Hand-over after the visit to the rural housing association.

Their houses hang on long overhead lines. Each has one phase, nominally 220 V at 50 Hz, with a 63 A service fuse and a 63 A main breaker in the house. Our logger saw 160 to 260 V in a normal week, with night peaks of 270 V. Pumps and boilers trip, and lamps fail. They want a voltage stabiliser for the whole house, hung on the masonry wall beside the consumer unit. They would take 3,000 a year.

What they need:

- The house gets 220 V within 5% while the supply is between 160 and 260 V.
- A step in the supply is corrected within 50 ms. The well pump alone causes about 100 dips a day, and the unit should last ten years without worn parts being changed.
- It survives the 270 V peaks. When it can no longer hold a sensible voltage, it cuts the house off.
- It carries 63 A continuously in a cupboard at 40 °C, and gives off no more than 300 W.
- The fault current at the service head is up to 4 kA.
- It fits within 320 mm wide, 600 mm high and 180 mm deep, and weighs under 30 kg, so that two fitters can hang it.
- Protection is IP20. There are children in these houses.
- Wiring comes up from below in 80 x 60 mm trunking, flat on the wall: line and neutral in, line and neutral out, and earth, as single cores of 10 to 35 mm², up to 11 mm across.
- The householder can read the voltages and the load, and can switch off by hand, without opening anything.

Price: the association compares us with cheap imports. We need a works cost of 300 euros or less.

# The design

**What the line and the house ask for**

1. **Power.** 220 V x 63 A is 13.9 kVA. Both fuse and main breaker are 63 A, so no line conductor carries more for long. At 160 V the street's 63 A becomes 46 A at 220 V; no stabiliser can avoid that.

2. **Steps.** 260/160 is a span of 1.63. Six steps would have to be 8.4% each, so the output would stray 4.2% before any switching margin. Steps of about 6.4% stray 3.2%, and eight of them cover the span.

**How to change the ratio 200 times a day**

3. **Thyristors on a tapped autotransformer.** A motor-driven brush cannot cross its track in 50 ms, and it wears. Relays would make 100 x 2 x 3,650 = 730,000 operations in ten years, too many for contacts at 63 A. Thyristors switch at current zero and have no contacts.

4. **Two groups of three.** Nine taps with one switch each need nine antiparallel pairs, or 18 thyristors. I choose an input tap with one group and an output tap with another: three times three ratios from six pairs, or 12 thyristors. The current then passes two pairs, which costs about 70 W more. The price aim decides it, and the 300 W limit allows it.

5. **Taps.** Inputs lie at 158, 190 and 226 turns, outputs at 190, 202 and 215. The ratios run from 190/226 = 0.84 to 215/158 = 1.36, with no step above 6.5%.

**A 13 kg core in 180 mm of depth**

6. **Core.** I set the upper cut-off at 285 V, where the lowest ratio still gives 240 V. On 226 turns that is 1.26 V a turn. The core is a wound ring, 194 outside, 116 inside and 90 high. Its flux is 1.26/(4.44 x 50 x 0.00351) = 1.62 T over the gross section, or about 1.67 T in the steel. A core 80 high would reach 1.88 T, too close to saturation.

7. **Flat on the wall.** Taped, the toroid measures 222 x 123. Standing on edge, its 222 would exceed the depth; lying flat, it ends 143.5 from the wall.

8. **Aluminium wire.** Copper of the same resistance weighs about twice as much and costs far more, so the price aim chooses aluminium and the mass limit favours it. The common winding carries at most 63 x (1 - 158/215) = 17 A in one 3.35 wire, 1.9 A/mm². The series winding carries up to 60 A in three, 2.3 A/mm². The price of aluminium is six bimetal splices to copper leads. They lie outside the tape, so no joint is buried under turns.

9. **Mounting.** The toroid is bedded in resin on a moulded seat and clamped by a dish and an M8 bolt. The bolt is anchored in the seat's hub, clear of the chassis, because a bolt earthed at both ends would be a shorted turn.

**Getting 270 W out of the case**

10. **Fans.** The cover has about 0.31 m² of front and sides. Sealed, at 10 W/m²K, it would run 270/3.1 = 87 K above the room. For a 10 K rise the air flow is 270/(1.2 x 1005 x 10) = 0.022 m³/s, or 80 m³/h. Two 120 mm fans in the top draw it through slots in the bottom and back; the back plate stands 12 off the wall for this.

11. **Thyristors below, toroid above.** The thyristors meet the cool air first. Side by side, toroid and board would need 222 + 202 mm, more than the width.

12. **Live heat sinks.** One sink serves each group. An earthed sink would need insulation under all 12 thyristors; a live one needs it under six. The sinks stand on plastic holders, 42 from the back plate. Each is a 114 x 100 plate with pins behind and a milled rib in front.

13. **63 A stays out of the board.** Tinned copper bars and links, brass bushes and pillars carry it. The board holds gate drives, supply and controller. A seven-turn choke limits how fast current rises in the thyristors.

**Wiring and the hand at the front**

14. **Terminals.** A tongue of the bottom plate rises at 30° and carries the block beneath it, so the cores come up from the trunking, bend 60° forward and enter 9 mm bores. The entry slot is 11.4 wide, between the trough floor and the hatch's hemmed edge, and lies inside the trunking's section. A small child's finger is thinner than that and would reach the slot wherever the trunking is cut short, so a collar welded under the hatch laps the trunking's end by 20. The collar is open toward the wall, so that the hatch goes on over the laid trunking.

15. **Breaker.** A bought 63 A, 4.5 kA DIN pole with shunt release lies on its side on an upright rail. The cover's centre strip is set back 9.5, so the lever reaches 159 at mid-throw and stays behind the 161.5 front.

16. **Display.** Two four-digit readouts, a ten-lamp load bar and one key sit above the breaker. The controller is tied to neutral, so bezel, film and key are its insulation.

**Making 3,000 a year**

- Back plate: DC01 1.5, turret-punched for its many slots, folded to a hat section.
- End plates and stay, DC01 1.2; cover, hatch and collar, DC01 0.8: laser-cut and bent, which needs no blanking dies. The top's grilles are pressed.
- Heat sinks, 6,000: A356, gravity die-cast with 2° draft and 1.2 or more of stock on the seats, milled in one set-up.
- Seat and choke discs in glass-filled PA6; holders and terminal body in PA6; bezel and key in ABS: injection-moulded, all V0.
- Bars and links: stamped copper. Bushes: turned brass. Pillars and terminal tunnels: sawn brass bar, drilled and tapped.
- Cable clamps: laser-cut GPO-3 sheet.
- Bought: thyristors, fans, breaker, rail, current transformers, thermistors, readouts, splices, lugs and fasteners.

**Building it up from the wall side**

1. Press in nuts and studs; weld and coat the chassis, and the hatch with its collar.
2. Fit fans, rail, terminal block, breaker, current transformers, choke and sink holders.
3. Wind and tape the toroid, crimp and band the splices, pot and clamp it in its seat, then bolt it in.
4. Put bushes, links, pillars and thyristors on the board; offer up the sinks, screw the thyristors down, and only then solder. The link screws come last, so that the sinks draw no heat from the iron.
5. Mount the stack, bolt the lugs and plug the leads.
6. Fit the display to the cover, connect earth lead and ribbon, swing the cover on, and fit the hatch.

**Check against the brief**

- 220 V within 5%, 160 to 260 V: the ratios allow it (218 V and 219 V at the ends, 3.2% between steps, before load drop). At 160 V that drop may take 217.7 - 209 = 8.7 V, and is still to be worked out. The control is to be tested.
- Correction in 50 ms: to be tested; it depends on firmware still to be written.
- Ten years without worn parts: no switching contacts in the regulation; the fans' bearings are to be tested for up to 10 x 8,760 = 87,600 h of running, and so are the thyristors' bond wires and the fuse still to come, which tire under 100 x 3,650 = 365,000 pump starts. Whatever falls short must give way to a longer-lived type.
- 270 V peaks: to be tested. The core takes 285 V on its 226-turn tap, but choosing that tap, like cutting the house off, depends on firmware.
- 63 A at 40 °C: to be tested. I estimate the hottest junction at 124 °C against its 150 °C limit, less margin than I would like; if the test bears that out, the sinks must grow or the fans move more air. Household breakers are calibrated at 30 °C and carry less at 40 °C, so the maker's derating must be checked, and a type chosen that holds 63 A there.
- 300 W: about 270 W expected; to be tested.
- 4 kA: not met. The breaker's 4.5 kA hold at 230 V, not at the 270 V peaks, and without a semiconductor fuse a dead short may cost thyristors. One must go between breaker and choke, chosen to clear 4 kA at 270 V before the thyristors fail; its place among the leads there, its grading with the house's breakers, its price and its heat, within the 30 W left, are to be worked out.
- Size: met, 290 x 547 x 161.5 over screw heads, grilles and collar, within 320 x 600 x 180.
- Mass: met, 26 kg against 30.
- IP20: the largest opening is 11.4 mm, below the 12.5 mm ball. Finger safety at the entry relies on the trunking ending inside the hatch's collar, which still laps it by 10 mm if it is cut 10 mm short; to be tested.
- Cores of 10 to 35 mm²: met by the 9 mm bores, as 35 mm² is about 8 mm across when stranded, and 11.2 mm entries for coverings up to 11.
- Reading and switching from outside: the breaker is met; the readings await firmware.
- 300 euros: not costed; parts and labour, with the fuse, must be priced before release.
- Service: the sinks are live and the incoming terminals stay live with the breaker off, so the unit must be isolated upstream before it is opened. The label on the cover is printed with this warning: "Live parts inside, even with the breaker off. Isolate the supply upstream before opening."

**Dead shorts: still to be drawn**

The model below has no semiconductor fuse yet, and that holds up its release.

design.py (build123d, millimetres) builds the pieces and their assembly, and ends with product, the parts list, where each made piece names the folder of its shop programs. Its other words: bodies: what moves as one, the first standing still; joins: how the copies of a body hold; joints: a tree, each at 0 in the pose drawn; holds_by: the pair that keeps a setting, or hand, or load; stops: copies that meet at the end of a range; order: each copy with the way it comes from, and how far; show: about six seconds of the product at work; stands: false if it is held, hung or bolted down; mounted: what a wall, door or bench holds; in_place: wound, tied or threaded where it sits; yearly: how many are made in a year; spec: the ratings, loads, sizes and flows of such a product; turn: leaves its place by turning; drives: what moves each axis; harnesses: wires and cables with their ends, holds and runs, cut to length. Part 1 of 4:

FILE: design.py
"""Wall-mounted thyristor voltage stabiliser, 220 V, 63 A, nine steps.

The wall is y = 0. A "depth" is measured from the wall toward the front; pieces that lie parallel
to the wall are built with their z toward the front and their y upward.
"""
from math import acos, atan2, ceil, cos, degrees, hypot, radians, sin, tan

from build123d import *


# ---- Case
WIDTH, HEIGHT, DEPTH = 285, 523, 161.5
COVER_Z = 20  # leaves room for the hatch's collar
TOP_Z = COVER_Z + HEIGHT
FLOOR_Z = COVER_Z + 1  # underside of the bottom plate
COVER_T, PLATE_T, BACK_T = 0.8, 1.2, 1.5  # sheet gauges
CORNER_R, BEVEL = 12, 16
STRIP_W, STRIP_STEP = 178, 9.5
STRIP_DEPTH = DEPTH - STRIP_STEP
BACK_DEPTH, BACK_INSET, BACK_CORNER = 13.5, 5, 3
BACK_W, BACK_H = WIDTH - 2 * BEVEL, HEIGHT - 2 * BACK_INSET
SEAM = 0.3
FLANGE_H, FLANGE_END = 16, 3.5
COVER_SWING, COVER_NOTCH, CORNER_FLANGE_H = 8, 35, 32  # the cover's bevels end above the bottom plate, so that it swings shut
NOTCH_DEPTH = BACK_DEPTH + BEVEL + 1.5
COVER_SCREW_X, COVER_SCREW_DEPTH, COVER_SCREW_EDGE, COVER_SCREW_HEAD = 75, 62.5, 9, (7, 2.6)
COVER_SCREW_Z = (COVER_Z + COVER_SCREW_EDGE, TOP_Z - COVER_SCREW_EDGE)
KEYHOLE_X, KEYHOLE_Z, KEYHOLE_D, KEYHOLE_SLOT, KEYHOLE_RISE = 134.5, (52, 504), 10, 6, 9
LABEL_W, LABEL_H, LABEL_T, LABEL_CORNER, LABEL_DEPTH, LABEL_Z = 100, 270, 0.2, 1, 87, 175
VENT_L, VENT_W, VENT_PITCH = 12, 5, (17, 9)  # inlet slots
BACK_VENTS, BACK_VENT_Z = (14, 11), 121
HOLDER_LAND, STAY_LAND, CT_LAND = (34, 42), (48, 30), (32, 62)  # fields without slots
FLOOR_VENTS, FLOOR_VENT_X, FLOOR_VENT_DEPTH = (4, 2), 93, 29.5
FLOOR_TIE, TIE_SLOT, TIE_SPAN = (-99, -85), (6, 2.5), 9  # a pair of slots for the neutral's cable tie
BRIDGE_L, BRIDGE_W, BRIDGE_H = 18, 4, 3  # lanced bridges for cable ties
FAN_TIES = [(114, 439), (114, 331), (108, 249)]  # x, z on the right side
FAN_BRIDGES = [(s * x, z, 90) for s in (-1, 1) for x, z in FAN_TIES]
NEUTRAL_BRIDGES, VENT_TIES = [(-85, 217, 90), (-35, 253, 0)], [(-85, z, 90) for z in (121, 166)]  # x, z, angle
HATCH_W, HATCH_DEPTHS, HATCH_CORNER = 120, (22, 144), 4
# The cable entry lies within the section of 80 x 60 wall trunking, which ends in the hatch's collar; sheaths and conduits end in the trunking.
HATCH_NOTCH_W, HATCH_NOTCH = 75, 58  # leaves the cores a slot under 12 wide, which the 12.5 ball of IP20 doesn't pass
HEM_R, HEM_L, HEM_RELIEF = COVER_T / 2, 5, 3.5  # the cables pass a rounded edge
HATCH_SCREWS = [(s * 53, -depth) for depth in (137, 30) for s in (-1, 1)]
TRUNKING, COLLAR_H, COLLAR_PLAY = (80, 60), FLOOR_Z - COVER_T, 1.5  # the collar keeps small fingers out where the trunking is cut short
COLLAR_FOOT, COLLAR_FEET, COLLAR_FOOT_DEPTH = 8, (60, 18), 47  # the side feet lie clear of the hatch's screws
SHELF_W, SHELF_ROOT, SHELF_ANGLE, OPENING_END = 90, 26, 30, 136  # tongue for terminals and rail
UPSTAND_DEPTH, UPSTAND_Z, SHELF_RELIEF = 78, 97, 1.8
STAY_W, STAY_LEGS = 30, (18, 34)
EARTH_AT, EARTH_TURN = (112, -138), 180
BOND_AT, BOND_TAB_Z = (-118, -142), 57  # stud and tab of the cover's earth lead

# ---- Fans and their grilles
FAN, FAN_T, FAN_HOLES, FAN_FLANGE, FAN_HUB, FAN_BLADES = 120, 25, 105, 4, 42, 7
FAN_CORNER, FAN_RING, FAN_POST, FAN_HOLE, FAN_STRUT, FAN_STATOR, FAN_SHAFT = 6, (116, 119.4), 10, 4.3, (4, 2.5), (34, 19), 3
ROTOR_D, ROTOR_H, ROTOR_WALL, ROTOR_GAP, BLADE_T = 113, 20, 2, 0.7, 1.4
BLADE_SECTIONS = [(18, 22, 48, 0), (38, 32, 31, 3), (58, 42, 23, 9)]  # radius, chord, pitch angle, sweep
FAN_X, FAN_DEPTH = 65.5, 80
FAN_Z = TOP_Z - PLATE_T
FANS = [(s * FAN_X, -FAN_DEPTH) for s in (-1, 1)]
FAN_SCREWS = [(x + i * FAN_HOLES / 2, y + j * FAN_HOLES / 2) for x, y in FANS for i in (-1, 1) for j in (-1, 1)]
FAN_SCREW, FAN_SCREW_HEAD, FAN_SCREW_HOLE, FAN_SCREW_TURN = (5, 14), 9.4, 7.8, 20
FAN_LEAD = (45, 55)
GRILLE_R, GRILLE_H, GRILLE_SLOT = 57.5, 4, 4.8
GRILLE_LAND = GRILLE_R + 3
GRILLE_SLOT_L, GRILLE_RINGS = 15, [(38, 21, 50, 7), (52, 30, 46, 2)]  # radius, slots, slant from the radius, first angle

# ---- Autotransformer
TOROID_Z = 385
CORE = (58, 97, 90, 0)  # inside radius, outside radius, height, edge radius
CORE_INSULATION = (56.5, 98.5, 93, 3)
COMMON_WINDING = (49.5, 102.5, 105, 9)  # one wire, from neutral to the lowest tap: two layers in the bore
BARRIER_TAPE = (49, 103, 106, 9.5)
SERIES_WINDING = (38, 110, 121, 16)  # three wires in hand, from the lowest tap to the highest: three layers in the bore, with film between them
WINDING_WIRE, VOLTS_A_TURN = 3.35, 1.26
KEEPER_TAPE = (37, 111, 123, 17)
TAP_TURNS = (158, 226, 190, 190, 202, 215)  # three input and three output taps, left to right: nine ratios from 0.84 to 1.36
LINE_AMPS = 63
COMMON_AMPS = ceil(LINE_AMPS * (1 - TAP_TURNS[0] / TAP_TURNS[-1]))
TAP_ANGLES, TAP_DEPTH = dict(zip(sorted(set(TAP_TURNS)), (-50, -16, 32, 50, -32))), 45  # one lead-out for each tapped turn, from straight down
FIRST_TAP, TWIN_TAP, *MIDDLE_TAPS, LAST_TAP = TAP_ANGLES  # the twin tap serves an input and an output switch
# The series winding is cut at each tap, and the end of one section is crimped with the start of the next; the first tap joins it to the common winding.
IN_HAND = 3
TAP_WIRES = {**dict.fromkeys(TAP_ANGLES, 2 * IN_HAND), FIRST_TAP: 1 + IN_HAND, LAST_TAP: IN_HAND}
NEUTRAL_ANGLE, NEUTRAL_DEPTH, PROBE_DEPTH = -41, 121, 95
LEAD_OUTS = sorted([(NEUTRAL_ANGLE, NEUTRAL_DEPTH, 1), *[(TAP_ANGLES[turns], TAP_DEPTH, wires) for turns, wires in TAP_WIRES.items()]])
COMMON_GAP, LEAD_GAP, TAPE_GAP = 7, {1: 9, 3: 9, 4: 11, 6: 13}, 3  # where turns and tape part; the keeper tape by the wires that pass
SPLICES = {1: (10, 4.5, 14), 3: (25, 7.5, 14), 4: (35, 8.5, 16), 6: (50, 10.5, 18)}  # by the wires that it takes: mm2, bore before crimping, outside
SPLICE_L, SPLICE_GRIP, TWIN_BORE = 50, 20, 8.2  # the twin tap's copper end is a 35 mm2 barrel, for two leads of 16
ENAMELLED_WIRE, TAIL_BEND, TAIL_RUN, LEAD_D = WINDING_WIRE + 0.1, 9, 10, 7.6
BAND_W, BAND_T = 32, 0.8
SEAT_T, SEAT_R, SEAT_RIM, SEAT_WALL, SEAT_BED = 4, 117, 22, 2.5, 3
SEAT_HUB_R, SEAT_HUB_H, SEAT_DAM_R, SEAT_BLEND = 34.5, 72, 76, 1.5
SEAT_BOLTS, SEAT_HOLE, EAR_R, EAR_SPLAY, EAR_RIB, EAR_LIP, EAR_BLEND = 204, 10.2, 13, 30, 2, 2, 0.8
SEAT_SLEEVE = (7, 10, SEAT_T)  # takes the bolt's force off the plastic
TOROID_LIFT = SEAT_T + SEAT_BED + KEEPER_TAPE[2] / 2
TOROID_DEPTH = BACK_DEPTH + TOROID_LIFT
RESIN_MARGIN = 2
DISH_D, DISH_T, DISH_MOUTH, DISH_FLOOR, DISH_DEEP, DISH_PAD_BORE, DISH_PAD_T = 145, 1.5, 100, 24, 12, 104, 1.5
HUB_PLATE_D, HUB_PLATE_T = 59, 3
DISH_LIFT = TOROID_LIFT + KEEPER_TAPE[2] / 2 + DISH_PAD_T

# ---- Power stack; the input sink, on the left, is the output sink turned half round
SINK_X, SINK_Z, SINK_L, SINK_H, SINK_T, SINK_R = 62, 157, 114, 100, 6, 3
PIN_D, PIN_L, PIN_FILLET, PIN_PITCH, PINS = 5.5, 29, 1.5, 11, (10, 9)
LANE_X, LANE_PIN_L = 2 * PIN_PITCH, 20  # two columns of short pins leave the neutral a lane along the back plate
CAST_DRAFT, CAST_STOCK, SINK_GATE = 2, 1.2, 14
RIB_W, RIB_TOP, RIB_ROOT_W, RIB_ROOT, RIB_FILLET = 14, 35.5, 18.5, 9.5, 3
RIDGE_R, RIDGE_PITCH, RIDGE_FIRST, RIDGE_INSET, RIDGES = 1.2, 3.5, 15, 1.5, 10
SINK_BOSS_D, SINK_BOSS, SINK_HOLE = 10.5, 8, 4.8
SINK_CORNERS = [(i * (PINS[0] - 1) * PIN_PITCH / 2, j * (PINS[1] - 1) * PIN_PITCH / 2) for i in (-1, 1) for j in (-1, 1)]
SINK_SPACERS = [(9, j * 3.5 * PIN_PITCH) for j in (-1, 1)]
SINK_SENSORS = [(4 * PIN_PITCH, j * 2.5 * PIN_PITCH) for j in (-1, 1)]
PAIRS, SINK_LUG = (-40, -10, 20), 48
HOLDER_H, HOLDER_STEP, HOLDER_FOOT, HOLDER_SCREW, HOLDER_PEG = 42, 27, 3, 14, -10
HOLDER_W, HOLDER_ENDS, HOLDER_CORNER, HOLDER_D, HOLDER_NECK, HOLDER_WALL = 17, (-14, 20), 3, 14, 9, 2.4
HOLDER_PILOT, HOLDER_PILOT_L, HOLDER_PEG_D, HOLDER_PEG_L, HOLDER_RIB_T, HOLDER_RIB_H, HOLDER_BLEND = 3.4, 13.5, 3, 2, 1.8, 20, 0.7
SINK_DEPTH = BACK_DEPTH + HOLDER_H
TO247_W, TO247_L, TO247_T, TO247_HOLE, LEAD_PITCH, LEAD_RISE = 15.9, 21, 5, 6.2, 5.45, 2.7  # JEDEC TO-247
TO247_BORE, LEAD_T, LEAD_STEPS = 3.6, 0.6, ((2.2, 4), (1.2, 12))  # a lead's shoulder and its cropped pin: width, length
CRANK, CRANK_AT = 6, 6.2  # the anode lead is cranked over the rib, which parts line and tap by 3 on the board
THYRISTOR_AT, PAD_W, PAD_L, PAD_T, FILM_T = 20.5, 20, 25, 0.6, 0.1
SPACER_FLATS, SPACER_STUD = 6, 6
SENSOR_TURN, SENSOR_L, SENSOR_BARREL, PROBE = 125, 16, (4.4, 11), (16, 7, 3.6)
SENSOR_AXIS = SENSOR_BARREL[0] / 2 + 0.1
PADDED_ROW, BARE_ROW = RIB_W / 2 + PAD_T + 2 * FILM_T + LEAD_RISE, -RIB_W / 2 - FILM_T - LEAD_RISE
LINE_ROWS, TAP_ROWS = (BARE_ROW + CRANK, PADDED_ROW), (PADDED_ROW - CRANK, BARE_ROW)  # the anode and the cathode that each link takes
COPPER_T, BAR_W, LEAD_HOLE, FINGER_W, LINK_WAIST, LINK_RIM = 1.5, 12, 1.7, 4.8, 3.5, 5
BUSH_X, BUSH_D, BUSH_H, BUSH_SPIGOT, BUSH_SPIGOT_L = -8, 9.5, 7.6, 7.5, 1.8
PILLAR_AT, PILLAR_W, PILLAR_L, PILLAR_H, PILLAR_EDGE, PILLAR_SCREWS = (9.5, sum(TAP_ROWS) / 2), 9, 16, 18, 0.5, (-5, 5)
BOARD_T, BOARD_W, BOARD_H, BOARD_RISE, BOARD_CORNER = 1.6, 202, 136, 8, 2
ACCESS_HOLE = 8.5  # passes the inner sink screws, so that both sinks and the board come out as one
SOCKETS = {"J1": (-4, 68), "J2": (-94, 71), "J3": (94, 71), "J4": (-94, -43), "J5": (94, -43), "J6": (9, 71), "J7": (-62, -53), "J8": (-6, -53.5),
           "J11": (-80, -53), "J12": (92, -54)}
RIBBON = ("+3V3", "+3V3", "GND", "KEY", "GND", "LATCH", "GND", "SCK", "GND", "BLANK", "GND", "SDI", "GND", "GND")
BAR_TOP = RIB_TOP + COPPER_T
BOARD_FRONT = BAR_TOP + BUSH_H
BOARD_BACK = BOARD_FRONT - BOARD_T
PILLAR_TOP = BOARD_FRONT + COPPER_T + PILLAR_H

# ---- Bezel and display
BEZEL_W, BEZEL_H, BEZEL_Z, BEZEL_CROWN, BEZEL_R = 108, 135, 114.5, 5, 730
BEZEL_WALL, BEZEL_CORNER, BEZEL_EDGE, BEZEL_BLEND, BEZEL_DRAFT = 1.8, 3, 1.5, 0.5, 3
BEZEL_CUTOUT, BEZEL_PEGS = (100, 111, 2), (92, 123)
PEG_D, PEG_BORE, PEG_L, CLIP_D, CLIP_T, CLIP_BITE = 5, 2.8, 6, 11.5, 0.4, 0.04
BEZEL_BOSS_D, BEZEL_PILOT, BEZEL_PILOT_L = 5.6, 2.4, 8.5
WINDOW_W, WINDOW_H, WINDOW_T, WINDOW_Z, WINDOW_FLOOR, WINDOW_CORNER, WINDOW_GAP = 79, 68, 0.5, 134.5, 2.7, 1, 0.3
FLAT_LEVEL, FLAT_H, FLAT_DRAFT = 3.3, 67, 15  # a flat across the crown, which leaves raised bands above and below the window
SCOOP_H, SCOOP_FLAT, SCOOP_R, SCOOP_FLOOR, SCOOP_DRAFT = 32, 53, 35.5, -3.5, 10
READOUT_W, READOUT_H, READOUT_T, READOUT_X, READOUT_Z, READOUT_GAP = 50.3, 19, 8, -5, (132, 156), 0.35
READOUT_PINS, DIGITS, DIGIT_PITCH, SEGMENT_L, SEGMENT_W, SEGMENT_PITCH = (2.54, 15.24, 6, 2), 4, 12.7, 5, 1.3, 6.5
READOUT_PIN_D, READOUT_HOLE, TACT_HOLE, SEGMENT_SUNK = 0.5, 1, 1.1, 0.3
BAR_X, BAR_PITCH, BAR_LEDS, CELL = 25.5, 6, 10, 4.6
CELL_WALL, CELL_FOOT = 1.1, -2  # each lamp of the load bar shines in a cell of its own
KEY_W, KEY_H, KEY_CORNER, KEY_X, KEY_Z, KEY_PROUD, KEY_TRAVEL, KEY_GAP = 16, 10, 2, 12.5, 110, 0.8, 0.3, 0.4
KEY_WALL, KEY_SOCKET_D, KEY_SOCKET_L, KEY_SHOULDER, KEY_GRIP, KEY_BLEND = 1.5, 5.5, 2.5, 0.4, 0.3, 0.35
KEY_RIBS, KEY_RIB_R = 3, 0.4  # crush ribs
KEY_FLANGE_W, KEY_FLANGE_H, KEY_FLANGE_T = 18, 13, 1  # keeps the cap behind the bezel
DISPLAY_W, DISPLAY_H, DISPLAY_DEPTH, DISPLAY_SCREWS, DISPLAY_HOLE = 90, 68, 145, (70, 58), 3.2
DISPLAY_SOCKET = (SOCKETS["J8"][0], -24)  # on the back of the board
RIBBON_CLIP_AT, RIBBON_CLIP_SIZE, RIBBON_SLOT = (70, 127), (15, 26, 7), (20, 1.6)  # length, width, height
TACT_W, TACT_BODY, TACT_H, TACT_PINS = 6, 3.6, 7.3, (6.5, 4.5, 2, 2)
PLUNGER_D, PLUNGER_FOOT, PLUNGER_RIM = 3.5, 2.4, (4.5, 0.7)
KEY_TOP = STRIP_DEPTH + WINDOW_FLOOR + WINDOW_T + KEY_PROUD - DISPLAY_DEPTH - TACT_H + KEY_FLANGE_T

# ---- Breaker: one DIN 43880 pole lying on its side, on an upright EN 60715 rail
BREAKER_Z, BREAKER_W, BREAKER_L, SHOULDER, NOSE_W, NOSE = 79, 17.8, 84, 44, 45, 64
BREAKER_MOUTH, MOUTH_DEEP, MOUTH, CLAMP_X, CLAMP_WELL, RELEASE_LEAD = 19, 12, (10, 12), 33, (7, 8), 34
FOOT_H, FOOT_PLAY, FOOT_HOOK, FOOT_CATCH, FOOT_LAND = 5, 0.15, 2, 1.3, 0.5
LEVER_X, LEVER_SUNK, LEVER_L, LEVER_T, LEVER_W, LEVER_THROW = 5, 5.5, 15, 5, 9, 40
DRUM_D, DRUM_PLAY, PIVOT_D, PIVOT_L, PADDLE_W, PADDLE_L = 13, 0.2, 3, 14, 17, 5.5
RAIL_W, RAIL_TROUGH, RAIL_H, RAIL_T, RAIL_L, RAIL_SCREWS = 35, 27, 7.5, 1, 28, (-9, 9)
RAIL_BEND, RAIL_SLOT, RAIL_SLOT_PITCH = 0.8, (15, 5.3), 25
BREAKER_DEPTH = UPSTAND_DEPTH + RAIL_H
STOP_STUD, STOP_X, STOP_PLAY = (4, 12), 28, 0.3  # two studs keep the breaker from sliding along its rail
BREAKER_STOPS = [(STOP_X, s * ((BREAKER_W + STOP_STUD[0]) / 2 + STOP_PLAY)) for s in (-1, 1)]

# ---- Terminal block, choke, current transformer
POLE_PITCH, BLOCK_AT, BLOCK_L, BLOCK_BASE, BLOCK_WALL = 15, 46, 44, 3, 2.7
TUBE_TOP, TUBE_D, TUBE_BORE, POCKET_PLAY, BLOCK_BLEND = 29, 12.4, 8.4, 0.1, 0.7
CHEEK_L, CHEEK_GAP, SHROUD_H, ENTRY_W = 38, 1.5, 17, 11.2
GRIP_AT, GRIP_W, GRIP_T, GRIP_END, GRIP_SLOT, BLOCK_SCREW_AT = -7, 10, 4, 4.5, 4.2, -17  # the clamps open for cores up to 11 across
POLES = [(k - 2) * POLE_PITCH for k in range(5)]  # line in, neutral in, neutral out, earth, line out
SINGLE_POLES, NEUTRAL_X = [POLES[0], *POLES[3:]], (POLES[1] + POLES[2]) / 2
TUNNEL_W, TUNNEL_H, TUNNEL_L, TUNNEL_BORE, TUNNEL_AXIS, TUNNEL_AT, TUNNEL_EDGE = 12, 16, 28, 9, 6, 26, 1
FERRULE = 5.6  # of the inner leads; the outer screws too stand as on 16 mm2
SMALL_POLE, SMALL_BORE, SMALL_SCREW, SMALL_FERRULE, BLIND_BORE_L = 2, 5, (4, 10), 2, 15  # neutral out is stepped down inside, for the main board's 2.5 mm2
SINGLE_TUNNEL, NEUTRAL_TUNNEL = [False], [pole == SMALL_POLE for pole in (1, 2)]  # which bores are stepped
TERMINAL_SCREW, TUNNEL_FUNNEL = (8, 12), 10.6  # the screw all but fills the bore, so that no strand slips past it; flexible cores take ferrules
TUNNEL_SCREWS = (-7.5, 7.5)
BLOCK_SCREWS, GRIP_SCREWS = ([(POLES[k] + POLE_PITCH / 2, y) for k in after] for after, y in (((0, 3), BLOCK_SCREW_AT), ((0, 1, 3), GRIP_AT)))
BLOCK_W, BLOCK_H = 2 * POLES[-1] + TUNNEL_W + 2 * BLOCK_WALL, BLOCK_BASE + TUNNEL_H + BLOCK_WALL
BORE_FLOOR, SMALL_FLOOR = (BLOCK_BASE + TUNNEL_AXIS - bore / 2 for bore in (TUNNEL_BORE, SMALL_BORE))
POCKET_FLOOR = TUNNEL_AT - TUNNEL_L / 2 - BLOCK_BLEND
CHOKE_AT, CHOKE_CORE, CHOKE_COPPER, CHOKE_WIRE = (88, -60), (17, 26, 18, 2), 4.5, 5  # solid winding wire of 16 mm2, bare and over its covering
CHOKE_TURNS, CHOKE_START, CHOKE_STEP = 7, 20, -35
CHOKE_PAD = (sum(CHOKE_CORE[:2]) / 2, 10.5)  # tape pads the core to a round section, over which the wire bends on two diameters
CHOKE_DISC_D, CHOKE_DISC_T, CHOKE_TUBE_D, CHOKE_LIFT = 52, 2.5, 11, 25  # the two discs' tubes meet; the turns stand 10 over the floor
CHOKE_FINS, FIN_SPAN, FIN_T, FIN_LIP, FIN_RAMP, FIN_BLEND = [(k + 0.55) * CHOKE_STEP for k in (2, 5, 9)], (21, 31), 2, 3.5, 45, 0.6
CHOKE_IN, CHOKE_OUT = (CHOKE_PAD[0] + s * 2.5 * CHOKE_WIRE for s in (-1, 1))
CHOKE_BOW = hypot(CHOKE_OUT - CHOKE_IN * cos(radians(CHOKE_STEP / 2)), CHOKE_IN * sin(radians(CHOKE_STEP / 2))) / 2
CHOKE_TAILS = [(-90, 14, 22), (160, 22, CHOKE_BOW + 1)]  # heading, run and rise to the splice: toward the breaker, toward the input bar
BUTT_D, BUTT_L, BUTT_GRIP = 10, 30, 14
LINE_CT_AT, NEUTRAL_CT_AT, CT_AXIS, CT_D, CT_WINDOW, CT_W = (-58, 71), (-95, 57), 22, 34, 16, 14
CT_FOOT, CT_FOOT_L, CT_STEM, CT_SCREWS = 3, 52, 26, (-22, 22)

# ---- Standard parts
CLEAR, WIDE_M4 = {3: 3.4, 4: 4.5, 5: 5.5, 8: 9}, 5  # clearance holes; the wide one where bends lie between the screws
PITCH, THREAD_L = {3: 0.5, 4: 0.7, 5: 0.8, 8: 1.25}, {3: 8, 4: 10, 5: 11}  # ISO 261 coarse; length of blind threads
MOULD_DRAFT, CORE_DRAFT, RUNNING_PLAY = 1, 0.6, 0.1
CHOKE_STUD, BOND_STUD, EARTH_STUD, EARTH_FLANGE = (5, 60), (4, 12), (6, 14), (13, 2.5)
FLOOR_STUDS = [(CHOKE_AT, CHOKE_STUD), (BOND_AT, BOND_STUD)]
PAN = {2.9: (5.5, 2.4), 3: (5.6, 2.4), 4: (8, 3.1), 4.2: (8, 3.5), 5: (9.5, 3.7)}  # head diameter and height
CLINCH = {3: (4.2, 6.3, 1.5), 4: (5.4, 7.9, 2), 6: (8.7, 11, 4)}  # shank, body, height
CLINCH_SHANK_L = 0.9
LUG_T, LUG_L, LUG_BARREL, LUG_BARREL_L, LUG_BORE, LUG_PALM, LUG_NECK = 1.6, 24, 7.6, 15.5, (5.5, 12), (12, 11), (11, 5)
SPRING_WASHER = {3: (3.2, 7, 0.6), 4: (4.3, 9, 1), 5: (5.3, 11, 1.2), 6: (6.4, 14, 1.5)}  # DIN 6796, as pressed flat
WASHER = {3: (3.2, 7, 0.5), 5: (5.3, 10, 1), 6: (6.4, 18, 1.6), 8: (8.4, 16, 1.6)}  # ISO 7089; M6, on plastic, DIN 9021
TOOTHED = (4.3, 8, 0.5)  # DIN 6797 M4
NUT = {4: (7, 3.2), 5: (8, 4.7, 1.5), 6: (10, 5.2), 8: (13, 6.8, 2.4)}  # flats, height, and the collar of a locking nut
TAB_W, TAB_T, TAB_FOOT, TAB_L, TAB_ANGLE = 6.3, 0.8, 12, 10, 45  # DIN 46244 blade
RING_T, RING_D, RING_HOLE, RING_L, RING_BARREL, RING_BARREL_L = 1, 8, 4.3, 14, 5.6, 6  # DIN 46234 4-6
SENSOR_T = 0.8

ON_Z = (Align.CENTER, Align.CENTER, Align.MIN)
UNDER_Z = (Align.CENTER, Align.CENTER, Align.MAX)
FLIP = Rot(180, 0, 0)


# ======== Places

def wall(x, z, depth, turn=0):
    """A place parallel to the wall, with its z toward the front."""
    return Pos(x, -depth, z) * Rot(90, 0, 0) * Rot(0, 0, turn)


def grid(pitch, count, centre=(0, 0)):
    return [(centre[0] + (i - (count[0] - 1) / 2) * pitch[0], centre[1] + (j - (count[1] - 1) / 2) * pitch[1])
            for i in range(count[0]) for j in range(count[1])]


def cover_screw_places(z):
    """The four screws at one end of the cover, on its outer face."""
    return ([wall(s * COVER_SCREW_X, z, STRIP_DEPTH) for s in (-1, 1)]
            + [Pos(s * WIDTH / 2, -COVER_SCREW_DEPTH, z) * Rot(0, s * 90, 0) for s in (-1, 1)])


def lead_out(angle, depth, radius):
    """Where a lead leaves the toroid, with its z outward."""
    return Rot(0, 0, angle) * Pos(0, -radius, depth - TOROID_DEPTH) * Rot(90, 0, 0)


def splice_radius(wires):
    """How far from the toroid's axis a splice lies on the keeper tape."""
    return KEEPER_TAPE[1] + SPLICES[wires][2] / 2


def splice_place(angle, depth, wires, forward=True):
    """Where a winding's tails enter their splice, with z toward the copper lead and y toward the toroid."""
    return Rot(0, 0, angle) * Pos(0, -splice_radius(wires), depth - TOROID_DEPTH) * Rot(0, 0 if forward else 180, 0) * Pos(0, 0, TAIL_RUN)


def bunch(wires):
    """Where the wires of a lead-out lie about its axis."""
    ring = ENAMELLED_WIRE / 2 / sin(radians(180 / wires)) if wires > 1 else 0
    return [Vector(0, -ring).rotate(Axis.Z, (k + 0.5) * 360 / wires) for k in range(wires)]


def choke_posts():
    """Where the wire passes the core, outside and inside in turn."""
    return [Vector(CHOKE_IN if k % 2 else CHOKE_OUT, 0).rotate(Axis.Z, CHOKE_START + k * CHOKE_STEP / 2) for k in range(2 * CHOKE_TURNS)]


SINKS = [wall(-SINK_X, SINK_Z, SINK_DEPTH, 180), wall(SINK_X, SINK_Z, SINK_DEPTH)]
SWITCHES = [sink * Pos(x, 0, 0) for sink, row in zip(SINKS, (PAIRS[::-1], PAIRS)) for x in row]
HOLDERS = [sink * Pos(x, y, -HOLDER_H) * Rot(0, 0, 180 * (y > 0)) for sink in SINKS for x, y in SINK_CORNERS]
PADDED_SEAT = Pos(LEAD_PITCH / 2, RIB_W / 2, THYRISTOR_AT) * Rot(-90, 0, 0)
BARE_SEAT = Rot(0, 0, 180) * PADDED_SEAT
FLANK_HOLES = [Pos(x, 0, 0) * seat for x in PAIRS for seat in (PADDED_SEAT, BARE_SEAT)]
RIB_SCREWS = [x + BUSH_X for x in PAIRS]
BUSHES, PILLARS = [p * Pos(BUSH_X, 0) for p in SWITCHES], [p * Pos(*PILLAR_AT) for p in SWITCHES]
MAIN_BOARD = wall(0, SINK_Z, SINK_DEPTH + BOARD_BACK)
SEAT = wall(0, TOROID_Z, BACK_DEPTH)
SEAT_EARS = grid((SEAT_BOLTS, SEAT_BOLTS), (2, 2))
TOROID = SEAT * Pos(0, 0, TOROID_LIFT)
TAP_SPLICES = {turns: splice_place(angle, TAP_DEPTH, TAP_WIRES[turns]) for turns, angle in TAP_ANGLES.items()}
NEUTRAL_SPLICE = splice_place(NEUTRAL_ANGLE, NEUTRAL_DEPTH, 1, False)
COMMON_LEAD_OUTS = [lead_out(NEUTRAL_ANGLE, NEUTRAL_DEPTH, COMMON_WINDING[1] - 1),
                    lead_out(TAP_ANGLES[FIRST_TAP], TAP_DEPTH, COMMON_WINDING[1] - 1) * Pos(bunch(TAP_WIRES[FIRST_TAP])[0])]
SHELF = Pos(0, -SHELF_ROOT, 0) * Rot(180 - SHELF_ANGLE, 0, 0) * Pos(0, BLOCK_AT, 0)
BLOCK = Pos(0, 0, FLOOR_Z) * SHELF
SMALL_CLAMP = BLOCK * Pos(POLES[SMALL_POLE], TUNNEL_AT + TUNNEL_SCREWS[1], SMALL_FLOOR + SMALL_FERRULE)
BREAKER = wall(0, BREAKER_Z, BREAKER_DEPTH)
LEVER = BREAKER * Pos(LEVER_X, 0, NOSE - LEVER_SUNK)
CHOKE = Pos(*CHOKE_AT, FLOOR_Z + PLATE_T + CHOKE_LIFT)
CHOKE_SPLICES = [Pos(choke_posts()[k]) * Rot(0, 0, heading) * Pos(run, 0, rise) * Rot(0, 90, 0) for k, (heading, run, rise) in zip((0, -1), CHOKE_TAILS)]
LINE_CT, NEUTRAL_CT = CTS = wall(*LINE_CT_AT, BACK_DEPTH), wall(*NEUTRAL_CT_AT, BACK_DEPTH, 90)
CT_FEET = [ct * Pos(0, y) for ct in CTS for y in CT_SCREWS]
BEZEL = wall(0, BEZEL_Z, STRIP_DEPTH)
DISPLAY = wall(0, WINDOW_Z, DISPLAY_DEPTH - BOARD_T)
KEY = wall(KEY_X, KEY_Z, DISPLAY_DEPTH)
RIBBON_CLIP = wall(*RIBBON_CLIP_AT, STRIP_DEPTH - COVER_T) * FLIP
LUGS = ([wall(p.position.X, p.position.Z, SINK_DEPTH + PILLAR_TOP, 90) for p in PILLARS]
        + [wall(s * (SINK_X + SINK_LUG), SINK_Z, SINK_DEPTH + BAR_TOP, -90) for s in (-1, 1)])
EARTH_FOOT = Pos(*EARTH_AT, FLOOR_Z + PLATE_T)
EARTH_LUG = EARTH_FOOT * Pos(0, 0, EARTH_FLANGE[1]) * Rot(0, 0, EARTH_TURN)
BOND_RING = Pos(*BOND_AT, FLOOR_Z + PLATE_T + TOOTHED[2]) * Rot(0, 0, 90)
BOND_TAB = wall(BOND_AT[0], BOND_TAB_Z, DEPTH - COVER_T, 90) * FLIP
SENSORS = [sink * Pos(*at, SINK_BOSS) * Rot(0, 0, s * SENSOR_TURN) for sink, at, s in zip(SINKS, SINK_SENSORS[::-1], (1, -1))]
PROBE_SEAT = lead_out(0, PROBE_DEPTH, SERIES_WINDING[1]) * Rot(0, 0, 90)
WINDING_SENSOR = TOROID * PROBE_SEAT


# ======== Sketches and bodies that several pieces share

def outline(corners):
    """A face through corners (u, v) or (u, v, radius)."""
    turning = sum(a[0] * b[1] - b[0] * a[1] for a, b in zip(corners, corners[1:] + corners[:1]))
    with BuildSketch() as sketch:
        Polygon(*[c[:2] for c in (corners if turning > 0 else corners[::-1])], align=None)
        for c in corners:
            if len(c) > 2 and c[2]:
                fillet(sketch.vertices().sort_by_distance((c[0], c[1], 0))[0], c[2])
    return sketch.sketch


def sheet_section(line, t):
    """Bent sheet: one face runs through the points of line, the metal lies on its left; a third number is the inside radius, else t."""
    ways = [(Vector(b[:2]) - Vector(a[:2])).normalized() for a, b in zip(line, line[1:])]
    near, far = [], []
    for point, a, b in zip(line, ways[:1] + ways, ways + ways[-1:]):
        shift = Vector(-a.Y - b.Y, a.X + b.X) * (t / (1 + a.dot(b)))
        turn, r = a.cross(b).Z, point[2] if len(point) > 2 else t
        radii = (0, 0) if abs(turn) < 1e-6 else (r + t, r) if turn > 0 else (r, r + t)
        near.append((point[0], point[1], radii[0]))
        far.append((point[0] + shift.X, point[1] + shift.Y, radii[1]))
    return outline(near + far[::-1])


def both_sides(half):
    """A line from left to right, from its right half."""
    return [(-p[0], *p[1:]) for p in half[::-1]] + half


def ring_section(inside, outside, height, edge):
    return Plane.XZ * outline([(inside, -height / 2, edge), (outside, -height / 2, edge), (outside, height / 2, edge), (inside, height / 2, edge)])


def lean(height, draft=MOULD_DRAFT):
    """How far a drafted wall of this height leans."""
    return height * tan(radians(draft))


def inside_corners(part):
    """The edges at which two faces meet in a sharp hollow."""
    normals, corners = {}, ShapeList()
    for face in part.faces():
        for edge in face.edges():
            normal = face.normal_at(edge @ 0.5)
            if normals.setdefault(edge, normal).cross(normal).dot(edge % 0.5) > sin(radians(20)):
                corners.append(edge)
    return corners


def drill_point(d, angle=140):
    return d / 2 / tan(radians(angle / 2))


def pilot_depth(d):
    """How deep the point of the tap drill goes under a blind thread."""
    return THREAD_L[d] + 3 * PITCH[d] + drill_point(d - PITCH[d])


def blind_thread(d):
    """A tapped hole below z = 0, with the run-out of its tap drill."""
    core, deep, floor = (d - PITCH[d]) / 2, THREAD_L[d], THREAD_L[d] + 3 * PITCH[d]
    with BuildPart() as hole:
        revolve(Plane.XZ * outline([(0, 0), (d / 2, 0), (d / 2, -deep), (core, -deep), (core, -floor), (0, -pilot_depth(d))]))
    return hole.part


def cover_line():
    return both_sides([(STRIP_W / 2, -STRIP_DEPTH), (STRIP_W / 2 + STRIP_STEP, -DEPTH), (WIDTH / 2, -DEPTH, CORNER_R - COVER_T),
                       (WIDTH / 2, -BACK_DEPTH - BEVEL), (BACK_W / 2, -BACK_DEPTH)])


def back_line():
    return both_sides([(BACK_W / 2, -BACK_DEPTH), (BACK_W / 2, -BACK_T), (WIDTH / 2, -BACK_T)])


def shelf_line():
    rise = (UPSTAND_DEPTH - SHELF_ROOT) * tan(radians(SHELF_ANGLE))
    return [(-UPSTAND_DEPTH, UPSTAND_Z - FLOOR_Z), (-UPSTAND_DEPTH, rise), (-SHELF_ROOT, 0), (2 * SHELF_RELIEF - SHELF_ROOT, 0)]


def stay_line():
    reach = UPSTAND_DEPTH - PLATE_T - BACK_DEPTH
    return [(0, -STAY_LEGS[0]), (0, 0), (-reach, 0), (-reach, -STAY_LEGS[1])]


def end_flanges():
    """The flanges that top and bottom plate share: middle of the outer face, the angle that it faces, length, height."""
    wing = (STRIP_W / 2 + STRIP_STEP, WIDTH / 2 - CORNER_R)
    side = (BACK_DEPTH + BEVEL, DEPTH - CORNER_R)
    return ([((0, -BACK_DEPTH), 90, BACK_W - 4 * FLANGE_END, FLANGE_H), ((0, COVER_T - STRIP_DEPTH), -90, STRIP_W - 2 * FLANGE_END, FLANGE_H)]
            + [((s * sum(wing) / 2, COVER_T - DEPTH), -90, wing[1] - wing[0] - 2 * FLANGE_END, FLANGE_H) for s in (-1, 1)]
            + [((s * (WIDTH / 2 - COVER_T), -sum(side) / 2), 90 - s * 90, side[1] - side[0] - 2 * FLANGE_END, FLANGE_H) for s in (-1, 1)])


def floor_flanges():
    """The bottom plate has two more, which close the corners under the cover's bevels."""
    inset = COVER_T * cos(radians(45))
    x, depth = (WIDTH - BEVEL) / 2 - inset, BACK_DEPTH + BEVEL / 2 + inset
    return end_flanges() + [((s * x, -depth), 90 - s * 45, BEVEL, CORNER_FLANGE_H) for s in (-1, 1)]


def end_web(flanges):
    """The flat of an end plate, a seam inside the cover, cut back to its bends and their reliefs."""
    with BuildSketch() as web:
        add(outline([(*p[:2], p[2] + COVER_T) if len(p) > 2 else p for p in cover_line()] + [(0, BACK_W / 2 - BACK_DEPTH)]))
        offset(amount=-COVER_T - SEAM, kind=Kind.INTERSECTION)
        with Locations((0, -BACK_DEPTH - SEAM)):
            Rectangle(WIDTH, WIDTH, align=(Align.CENTER, Align.MIN), mode=Mode.SUBTRACT)
        for at, facing, length, _ in flanges:
            with Locations(Location(at, facing)):
                Rectangle(4 * PLATE_T, length + PLATE_T, mode=Mode.SUBTRACT)
                with GridLocations(0, length + PLATE_T, 1, 2):
                    SlotOverall(5.2 * PLATE_T, PLATE_T, mode=Mode.SUBTRACT)
    return web.sketch


def end_plate(flanges, way, screw_z):
    """An end plate with its outer face at z = 0 and its flanges toward way; the cover screws lie at screw_z."""
    with BuildPart() as plate:
        extrude(end_web(flanges), PLATE_T, dir=(0, 0, way))
        for at, facing, length, height in flanges:
            section = sheet_section([(-4 * PLATE_T, 0), (0, 0), (0, way * height)][::way], PLATE_T)
            extrude(Location(at, facing) * (Plane.XZ * section), length / 2, both=True)
        with Locations(*cover_screw_places(screw_z)):
            Cylinder(CLINCH[4][0] / 2, 6, mode=Mode.SUBTRACT)
    return plate.part


def back_vents():
    """Inlet slots (x, z), left out under the holders, the stay and the current transformer."""
    feet = [((p * Pos(0, sum(HOLDER_ENDS) / 2)).position, *HOLDER_LAND) for p in HOLDERS]
    feet += [(Vector(0, 0, UPSTAND_Z - STAY_LEGS[0] / 2), *STAY_LAND), (LINE_CT.position, *CT_LAND)]
    return [(x, z) for x, z in grid(VENT_PITCH, BACK_VENTS, (0, BACK_VENT_Z)) if not any(abs(x - c.X) < w / 2 and abs(z - c.Z) < h / 2 for c, w, h in feet)]


def back_holes():
    """Round holes of the back plate: x, z, diameter."""
    holes = [(SEAT * Pos(*at), CLINCH[6][0]) for at in SEAT_EARS] + [(p, CLINCH[3][0]) for p in CT_FEET]
    holes += [(p * Pos(0, y), d) for p in HOLDERS for y, d in ((HOLDER_SCREW, CLINCH[4][0]), (HOLDER_PEG, CLEAR[HOLDER_PEG_D]))]
    return [(p.position.X, p.position.Z, d) for p, d in holes]


def floor_openings():
    """What is cut from the flat of the bottom plate: the room of its tongue, inlet and tie slots, holes for nuts and studs."""
    with BuildSketch() as openings:
        with Locations((0, -OPENING_END)):
            Rectangle(SHELF_W + 2 * PLATE_T, OPENING_END - SHELF_ROOT + SHELF_RELIEF, align=(Align.CENTER, Align.MIN))
        with Locations(*[(s * FLOOR_VENT_X, -FLOOR_VENT_DEPTH) for s in (-1, 1)]):
            with GridLocations(*VENT_PITCH, *FLOOR_VENTS):
                SlotOverall(VENT_L, VENT_W)
        with Locations(FLOOR_TIE):
            with GridLocations(TIE_SPAN, 0, 2, 1):
                SlotOverall(*TIE_SLOT, rotation=90)
        with Locations(*HATCH_SCREWS):
            Circle(CLINCH[4][0] / 2)
        for at, (d, _) in FLOOR_STUDS:
            with Locations(at):
                Circle(d / 2)
    return openings.sketch


def crown(drop):
    """What lies behind the bezel's curved face, drop below it."""
    with BuildPart() as body:
        with BuildSketch(Plane.XZ):
            with Locations((0, BEZEL_CROWN - BEZEL_R)):
                Circle(BEZEL_R - drop)
            Rectangle(BEZEL_W + 10, 30, mode=Mode.INTERSECT)
        extrude(amount=BEZEL_H, both=True)
    return body.part


def scoop(grow):
    """The finger recess round the breaker's nose, larger by grow."""
    floor_h = SCOOP_H - 2 * (BEZEL_CROWN - SCOOP_FLOOR + grow) * tan(radians(SCOOP_DRAFT)) + 2 * grow
    with BuildPart() as body:
        with BuildSketch(Plane.XY.offset(SCOOP_FLOOR - grow)):
            with Locations((0, BREAKER_Z - BEZEL_Z)):
                Rectangle(2 * BEZEL_W, floor_h)
        extrude(amount=3 * BEZEL_CROWN, taper=-SCOOP_DRAFT)
        with BuildSketch(Plane.XZ):
            with Locations((0, SCOOP_FLOOR + SCOOP_R)):
                SlotCenterToCenter(SCOOP_FLAT, 2 * (SCOOP_R + grow))
        extrude(amount=BEZEL_H, both=True, mode=Mode.INTERSECT)
        floor = body.faces().sort_by(Axis.Z)[0]
        fillet(floor.edges().filter_by(Axis.X), BEZEL_BLEND + grow)
    return body.part


def window_pocket(grow):
    """The flat recess for the display window, larger by grow."""
    margin = WINDOW_GAP + grow
    with BuildPart() as body:
        with BuildSketch(Plane.XY.offset(WINDOW_FLOOR - grow)):
            with Locations((0, WINDOW_Z - BEZEL_Z)):
                RectangleRounded(WINDOW_W + 2 * margin, WINDOW_H + 2 * margin, WINDOW_CORNER + margin)
        extrude(amount=2 * BEZEL_CROWN, taper=-BEZEL_DRAFT)
        fillet(body.edges().group_by(Axis.Z)[0], margin)
    return body.part


def window_flat():
    """Cuts the crown down to the window's face, and runs out before the bezel's sides."""
    section = both_sides([(FLAT_H / 2, FLAT_LEVEL, BEZEL_BLEND), (FLAT_H / 2 + lean(BEZEL_CROWN, FLAT_DRAFT), FLAT_LEVEL + BEZEL_CROWN)])
    with BuildPart() as body:
        extrude(Pos(0, WINDOW_Z - BEZEL_Z) * (Plane.YZ * outline(section)), BEZEL_W / 2, both=True)
    return body.part


def cored_hole(d, deep, draft):
    """A drafted blind hole above z = 0, with a rounded floor."""
    with BuildPart() as hole:
        revolve(Plane.XZ * outline([(0, 0), (d / 2, 0), (d / 2 - lean(deep, draft), deep, d / 4), (0, deep)]))
    return hole.part


def bezel_body(inset):
    """The crowned slab, smaller all round by inset, but for its back."""
    with BuildPart() as body:
        with BuildSketch():
            RectangleRounded(BEZEL_W - 2 * inset, BEZEL_H - 2 * inset, BEZEL_CORNER - inset)
        extrude(amount=BEZEL_CROWN + 1, taper=BEZEL_DRAFT)
        add(crown(inset), mode=Mode.INTERSECT)
        fillet(body.faces().sort_by(Axis.Z)[-1].edges(), BEZEL_BLEND if inset else BEZEL_EDGE)
    return body.part


def key_opening():
    with BuildSketch() as opening:
        RectangleRounded(KEY_W + 2 * KEY_GAP, KEY_H + 2 * KEY_GAP, KEY_CORNER + KEY_GAP)
    return opening.sketch


def light_cells():
    """The ladder of walls between the lamps of the load bar, and the cells in it."""
    with BuildPart() as ladder:
        with BuildSketch(Plane((BAR_X, WINDOW_Z - BEZEL_Z, CELL_FOOT))):
            RectangleRounded(CELL + 2 * CELL_WALL, (BAR_LEDS - 1) * BAR_PITCH + CELL + 2 * CELL_WALL, BEZEL_BLEND + CELL_WALL)
        extrude(amount=WINDOW_FLOOR - CELL_FOOT, taper=-MOULD_DRAFT)
    with BuildPart() as cells:
        with BuildSketch(Plane((BAR_X, WINDOW_Z - BEZEL_Z, CELL_FOOT))):
            with GridLocations(0, BAR_PITCH, 1, BAR_LEDS):
                RectangleRounded(CELL, CELL, BEZEL_BLEND)
        extrude(amount=WINDOW_FLOOR - CELL_FOOT, taper=MOULD_DRAFT)
    return ladder.part, cells.part


# ======== Case

def make_cover():
    with BuildPart() as cover:
        extrude(sheet_section(cover_line(), COVER_T), HEIGHT)
        Box(WIDTH, 2 * NOTCH_DEPTH, COVER_NOTCH, align=ON_Z, mode=Mode.SUBTRACT)
        with Locations(*[p for z in COVER_SCREW_Z for p in cover_screw_places(z - COVER_Z)]):
            Cylinder(WIDE_M4 / 2, 4, mode=Mode.SUBTRACT)
        with BuildSketch(Plane(wall(0, BEZEL_Z - COVER_Z, STRIP_DEPTH))):
            RectangleRounded(*BEZEL_CUTOUT)
            with GridLocations(*BEZEL_PEGS, 2, 2):
                Circle(CLEAR[PEG_D] / 2)
        extrude(amount=2, both=True, mode=Mode.SUBTRACT)
    return cover.part


def make_back_plate():
    foot = COVER_Z + BACK_INSET
    with BuildPart() as back:
        extrude(sheet_section(back_line(), BACK_T), BACK_H)
        fillet(back.edges().filter_by(Axis.Y).filter_by(lambda e: abs(e.center().X) > WIDTH / 2 - 0.1), BACK_CORNER)
        bridges = FAN_BRIDGES + NEUTRAL_BRIDGES
        with BuildSketch(Plane(wall(0, -foot, 0))):
            with Locations(*[(s * KEYHOLE_X, z) for s in (-1, 1) for z in KEYHOLE_Z]):
                Circle(KEYHOLE_D / 2)
                with Locations((0, KEYHOLE_RISE / 2)):
                    SlotCenterToCenter(KEYHOLE_RISE, KEYHOLE_SLOT, rotation=90)
            with Locations(*back_vents()):
                SlotOverall(VENT_L, VENT_W)
            with Locations(*[Location((x, z), angle) for x, z, angle in bridges]):
                Rectangle(BRIDGE_L, BRIDGE_W)
            for d in {hole[2] for hole in back_holes()}:
                with Locations(*[hole[:2] for hole in back_holes() if hole[2] == d]):
                    Circle(d / 2)
        extrude(amount=BACK_DEPTH, mode=Mode.SUBTRACT)
        arch = both_sides([(BRIDGE_L / 2 - BRIDGE_H, BRIDGE_H), (BRIDGE_L / 2, 0)])
        strap = Plane.XZ * outline(arch + [(u, v - BACK_T) for u, v in arch[::-1]])
        for x, z, angle in bridges:
            extrude(wall(x, z - foot, BACK_DEPTH, angle) * strap, BRIDGE_W / 2, both=True)
    return back.part

def grille_slots():
    return [Pos(*fan) * Rot(0, 0, first + k * 360 / count) * Pos(radius, 0) * Rot(0, 0, slant)
            for fan in FANS for radius, count, slant, first in GRILLE_RINGS for k in range(count)]


def grille_section():
    return sheet_section([(GRILLE_LAND, 0), (GRILLE_R, 0, 2 * PLATE_T), (GRILLE_R - GRILLE_H, GRILLE_H, 2 * PLATE_T), (0, GRILLE_H)], PLATE_T)


def top_form():
    """The top plate as pressed, before it is pierced."""
    with BuildPart() as top:
        add(end_plate(end_flanges(), -1, -COVER_SCREW_EDGE))
        with Locations(*FANS):
            Cylinder(GRILLE_LAND, 4 * PLATE_T, mode=Mode.SUBTRACT)
        for x, y in FANS:
            revolve(Pos(x, y) * (Plane.XZ * grille_section()), Axis((x, y, 0), (0, 0, 1)))
    return top.part


def make_top_plate():
    with BuildPart() as top:
        add(top_form())
        with BuildSketch():
            with Locations(*grille_slots()):
                SlotOverall(GRILLE_SLOT_L, GRILLE_SLOT)
        extrude(amount=GRILLE_H + 1, both=True, mode=Mode.SUBTRACT)
        with Locations(*FAN_SCREWS):
            CounterSinkHole(FAN_SCREW_HOLE / 2, FAN_SCREW_HEAD / 2, 2 * PLATE_T, 90)
    return top.part


def make_bottom_plate():
    with BuildPart() as bottom:
        add(end_plate(floor_flanges(), 1, COVER_SCREW_Z[0] - FLOOR_Z))
        extrude(floor_openings(), PLATE_T, mode=Mode.SUBTRACT)
        extrude(Plane.YZ * sheet_section(shelf_line(), PLATE_T), SHELF_W / 2, both=True)
        with Locations(*[SHELF * Pos(*at) for at in BLOCK_SCREWS + GRIP_SCREWS]):
            Cylinder(CLINCH[3][0] / 2, 4, mode=Mode.SUBTRACT)
        with Locations(*[wall(0, BREAKER_Z - FLOOR_Z + z, UPSTAND_DEPTH) for z in RAIL_SCREWS]):
            Cylinder(WIDE_M4 / 2, 4, mode=Mode.SUBTRACT)
        with Locations(*[wall(x, BREAKER_Z - FLOOR_Z + z, UPSTAND_DEPTH) for x, z in BREAKER_STOPS]):
            Cylinder(STOP_STUD[0] / 2, 4, mode=Mode.SUBTRACT)
    return bottom.part


def make_rail_stay():
    with BuildPart() as stay:
        extrude(Plane.YZ * sheet_section(stay_line(), PLATE_T), STAY_W / 2, both=True)
        with Locations(*[wall(0, BREAKER_Z - UPSTAND_Z + z, UPSTAND_DEPTH - PLATE_T - BACK_DEPTH) for z in RAIL_SCREWS]):
            Cylinder(CLINCH[4][0] / 2, 4, mode=Mode.SUBTRACT)
    return stay.part


def hatch_blank(tab):
    """The hatch's flat; between two reliefs the notch's edge runs on by tab, for the hem."""
    with BuildSketch() as blank:
        with Locations((0, -sum(HATCH_DEPTHS) / 2)):
            RectangleRounded(HATCH_W, HATCH_DEPTHS[1] - HATCH_DEPTHS[0], HATCH_CORNER)
        Rectangle(HATCH_NOTCH_W, 2 * (HATCH_NOTCH - tab), mode=Mode.SUBTRACT)
        fillet(blank.vertices().group_by(Axis.Y)[-1].sort_by(Axis.X)[1:3], HATCH_CORNER)
        with GridLocations(HATCH_NOTCH_W - HEM_RELIEF, 0, 2, 1):
            SlotCenterToCenter(2 * HATCH_NOTCH, HEM_RELIEF, rotation=90, mode=Mode.SUBTRACT)
        with Locations(*HATCH_SCREWS):
            Circle(CLEAR[4] / 2, mode=Mode.SUBTRACT)
    return blank.sketch


def make_terminal_hatch():
    with BuildPart() as hatch:
        extrude(hatch_blank(0), COVER_T)
        with BuildSketch(Plane.YZ):
            with Locations((-HATCH_NOTCH, COVER_T + HEM_R)):
                Circle(HEM_R + COVER_T)
                Circle(HEM_R, mode=Mode.SUBTRACT)
                Rectangle(HEM_L, HEM_L, align=(Align.MAX, Align.CENTER), mode=Mode.SUBTRACT)
                with Locations((0, HEM_R)):
                    Rectangle(HEM_L, COVER_T, align=(Align.MAX, Align.MIN))
        extrude(amount=HATCH_NOTCH_W / 2 - HEM_RELIEF, both=True)
    return hatch.part


def make_trunking_collar():
    """z = 0 is the lower edge; three feet are welded under the hatch, and the open side faces the wall."""
    side, front = (size + COLLAR_PLAY + COVER_T for size in (TRUNKING[0] / 2, TRUNKING[1]))
    foot = sheet_section([(COLLAR_FOOT, COLLAR_H), (-COVER_T, COLLAR_H), (-COVER_T, COLLAR_H - 4 * COVER_T)], COVER_T)
    feet = [((0, -front), -90, COLLAR_FEET[0])] + [((s * side, -COLLAR_FOOT_DEPTH), 90 - s * 90, COLLAR_FEET[1]) for s in (-1, 1)]
    with BuildPart() as collar:
        extrude(sheet_section(both_sides([(side, -front), (side, -COLLAR_PLAY)]), COVER_T), COLLAR_H - 2 * COVER_T)
        for at, facing, length in feet:
            extrude(Pos(*at) * Rot(0, 0, facing) * (Plane.XZ * foot), length / 2, both=True)
    return collar.part


def make_label():
    """Printed with this warning: Live parts inside, even with the breaker off. Isolate the supply upstream before opening."""
    with BuildPart() as label:
        with BuildSketch():
            RectangleRounded(LABEL_H, LABEL_W, LABEL_CORNER)
        extrude(amount=LABEL_T)
    return label.part


# ======== Bezel and display

def make_bezel():
    """z = 0 lies on the cover."""
    board_z = DISPLAY_DEPTH - STRIP_DEPTH
    bosses = [(x, y, board_z) for x, y in grid(DISPLAY_SCREWS, (2, 2), (0, WINDOW_Z - BEZEL_Z))]
    ladder, cells = light_cells()
    pilot, peg_bore = cored_hole(BEZEL_PILOT, BEZEL_PILOT_L, CORE_DRAFT), cored_hole(PEG_BORE, PEG_L + BEZEL_WALL, MOULD_DRAFT)
    with BuildPart() as inside:
        with GridLocations(*BEZEL_PEGS, 2, 2):
            Cylinder(PEG_D / 2, BEZEL_CROWN, align=ON_Z)
            Cone(PEG_D / 2 - lean(PEG_L, CORE_DRAFT), PEG_D / 2, PEG_L, align=UNDER_Z)
        chamfer(inside.edges().group_by(Axis.Z)[0], 0.4)
        with Locations(*bosses):
            Cone(BEZEL_BOSS_D / 2, BEZEL_BOSS_D / 2 + lean(WINDOW_FLOOR - board_z), WINDOW_FLOOR - board_z, align=ON_Z)
        add([scoop(BEZEL_WALL), window_pocket(BEZEL_WALL), ladder])
        add(crown(BEZEL_WALL / 2), mode=Mode.INTERSECT)
    with BuildPart() as bezel:
        add(bezel_body(0))
        add(bezel_body(BEZEL_WALL), mode=Mode.SUBTRACT)
        add(inside.part)
        fillet(inside_corners(bezel.part), BEZEL_BLEND)
        add([scoop(0), window_flat(), window_pocket(0), cells], mode=Mode.SUBTRACT)
        with BuildSketch(Plane(origin=(0, -BEZEL_Z, 0))):
            with Locations((0, BREAKER_Z)):
                RectangleRounded(NOSE_W + 1, BREAKER_W + 1.2, BEZEL_BLEND)  # DIN 43880 cover window
            with Locations(*[(READOUT_X, z) for z in READOUT_Z]):
                RectangleRounded(READOUT_W + 2 * READOUT_GAP, READOUT_H + 2 * READOUT_GAP, BEZEL_BLEND)
            with Locations((KEY_X, KEY_Z)):
                add(key_opening())
        extrude(amount=2 * BEZEL_CROWN, both=True, mode=Mode.SUBTRACT)
        with Locations(*bosses):
            add(pilot, mode=Mode.SUBTRACT)
        with Locations((0, 0, -PEG_L)):
            with GridLocations(*BEZEL_PEGS, 2, 2):
                add(peg_bore, mode=Mode.SUBTRACT)
    return bezel.part


def make_display_window():
    with BuildPart() as window:
        with BuildSketch():
            RectangleRounded(WINDOW_W, WINDOW_H, WINDOW_CORNER)
            with Locations((KEY_X, KEY_Z - WINDOW_Z)):
                add(key_opening(), mode=Mode.SUBTRACT)
        extrude(amount=WINDOW_T)
    return window.part
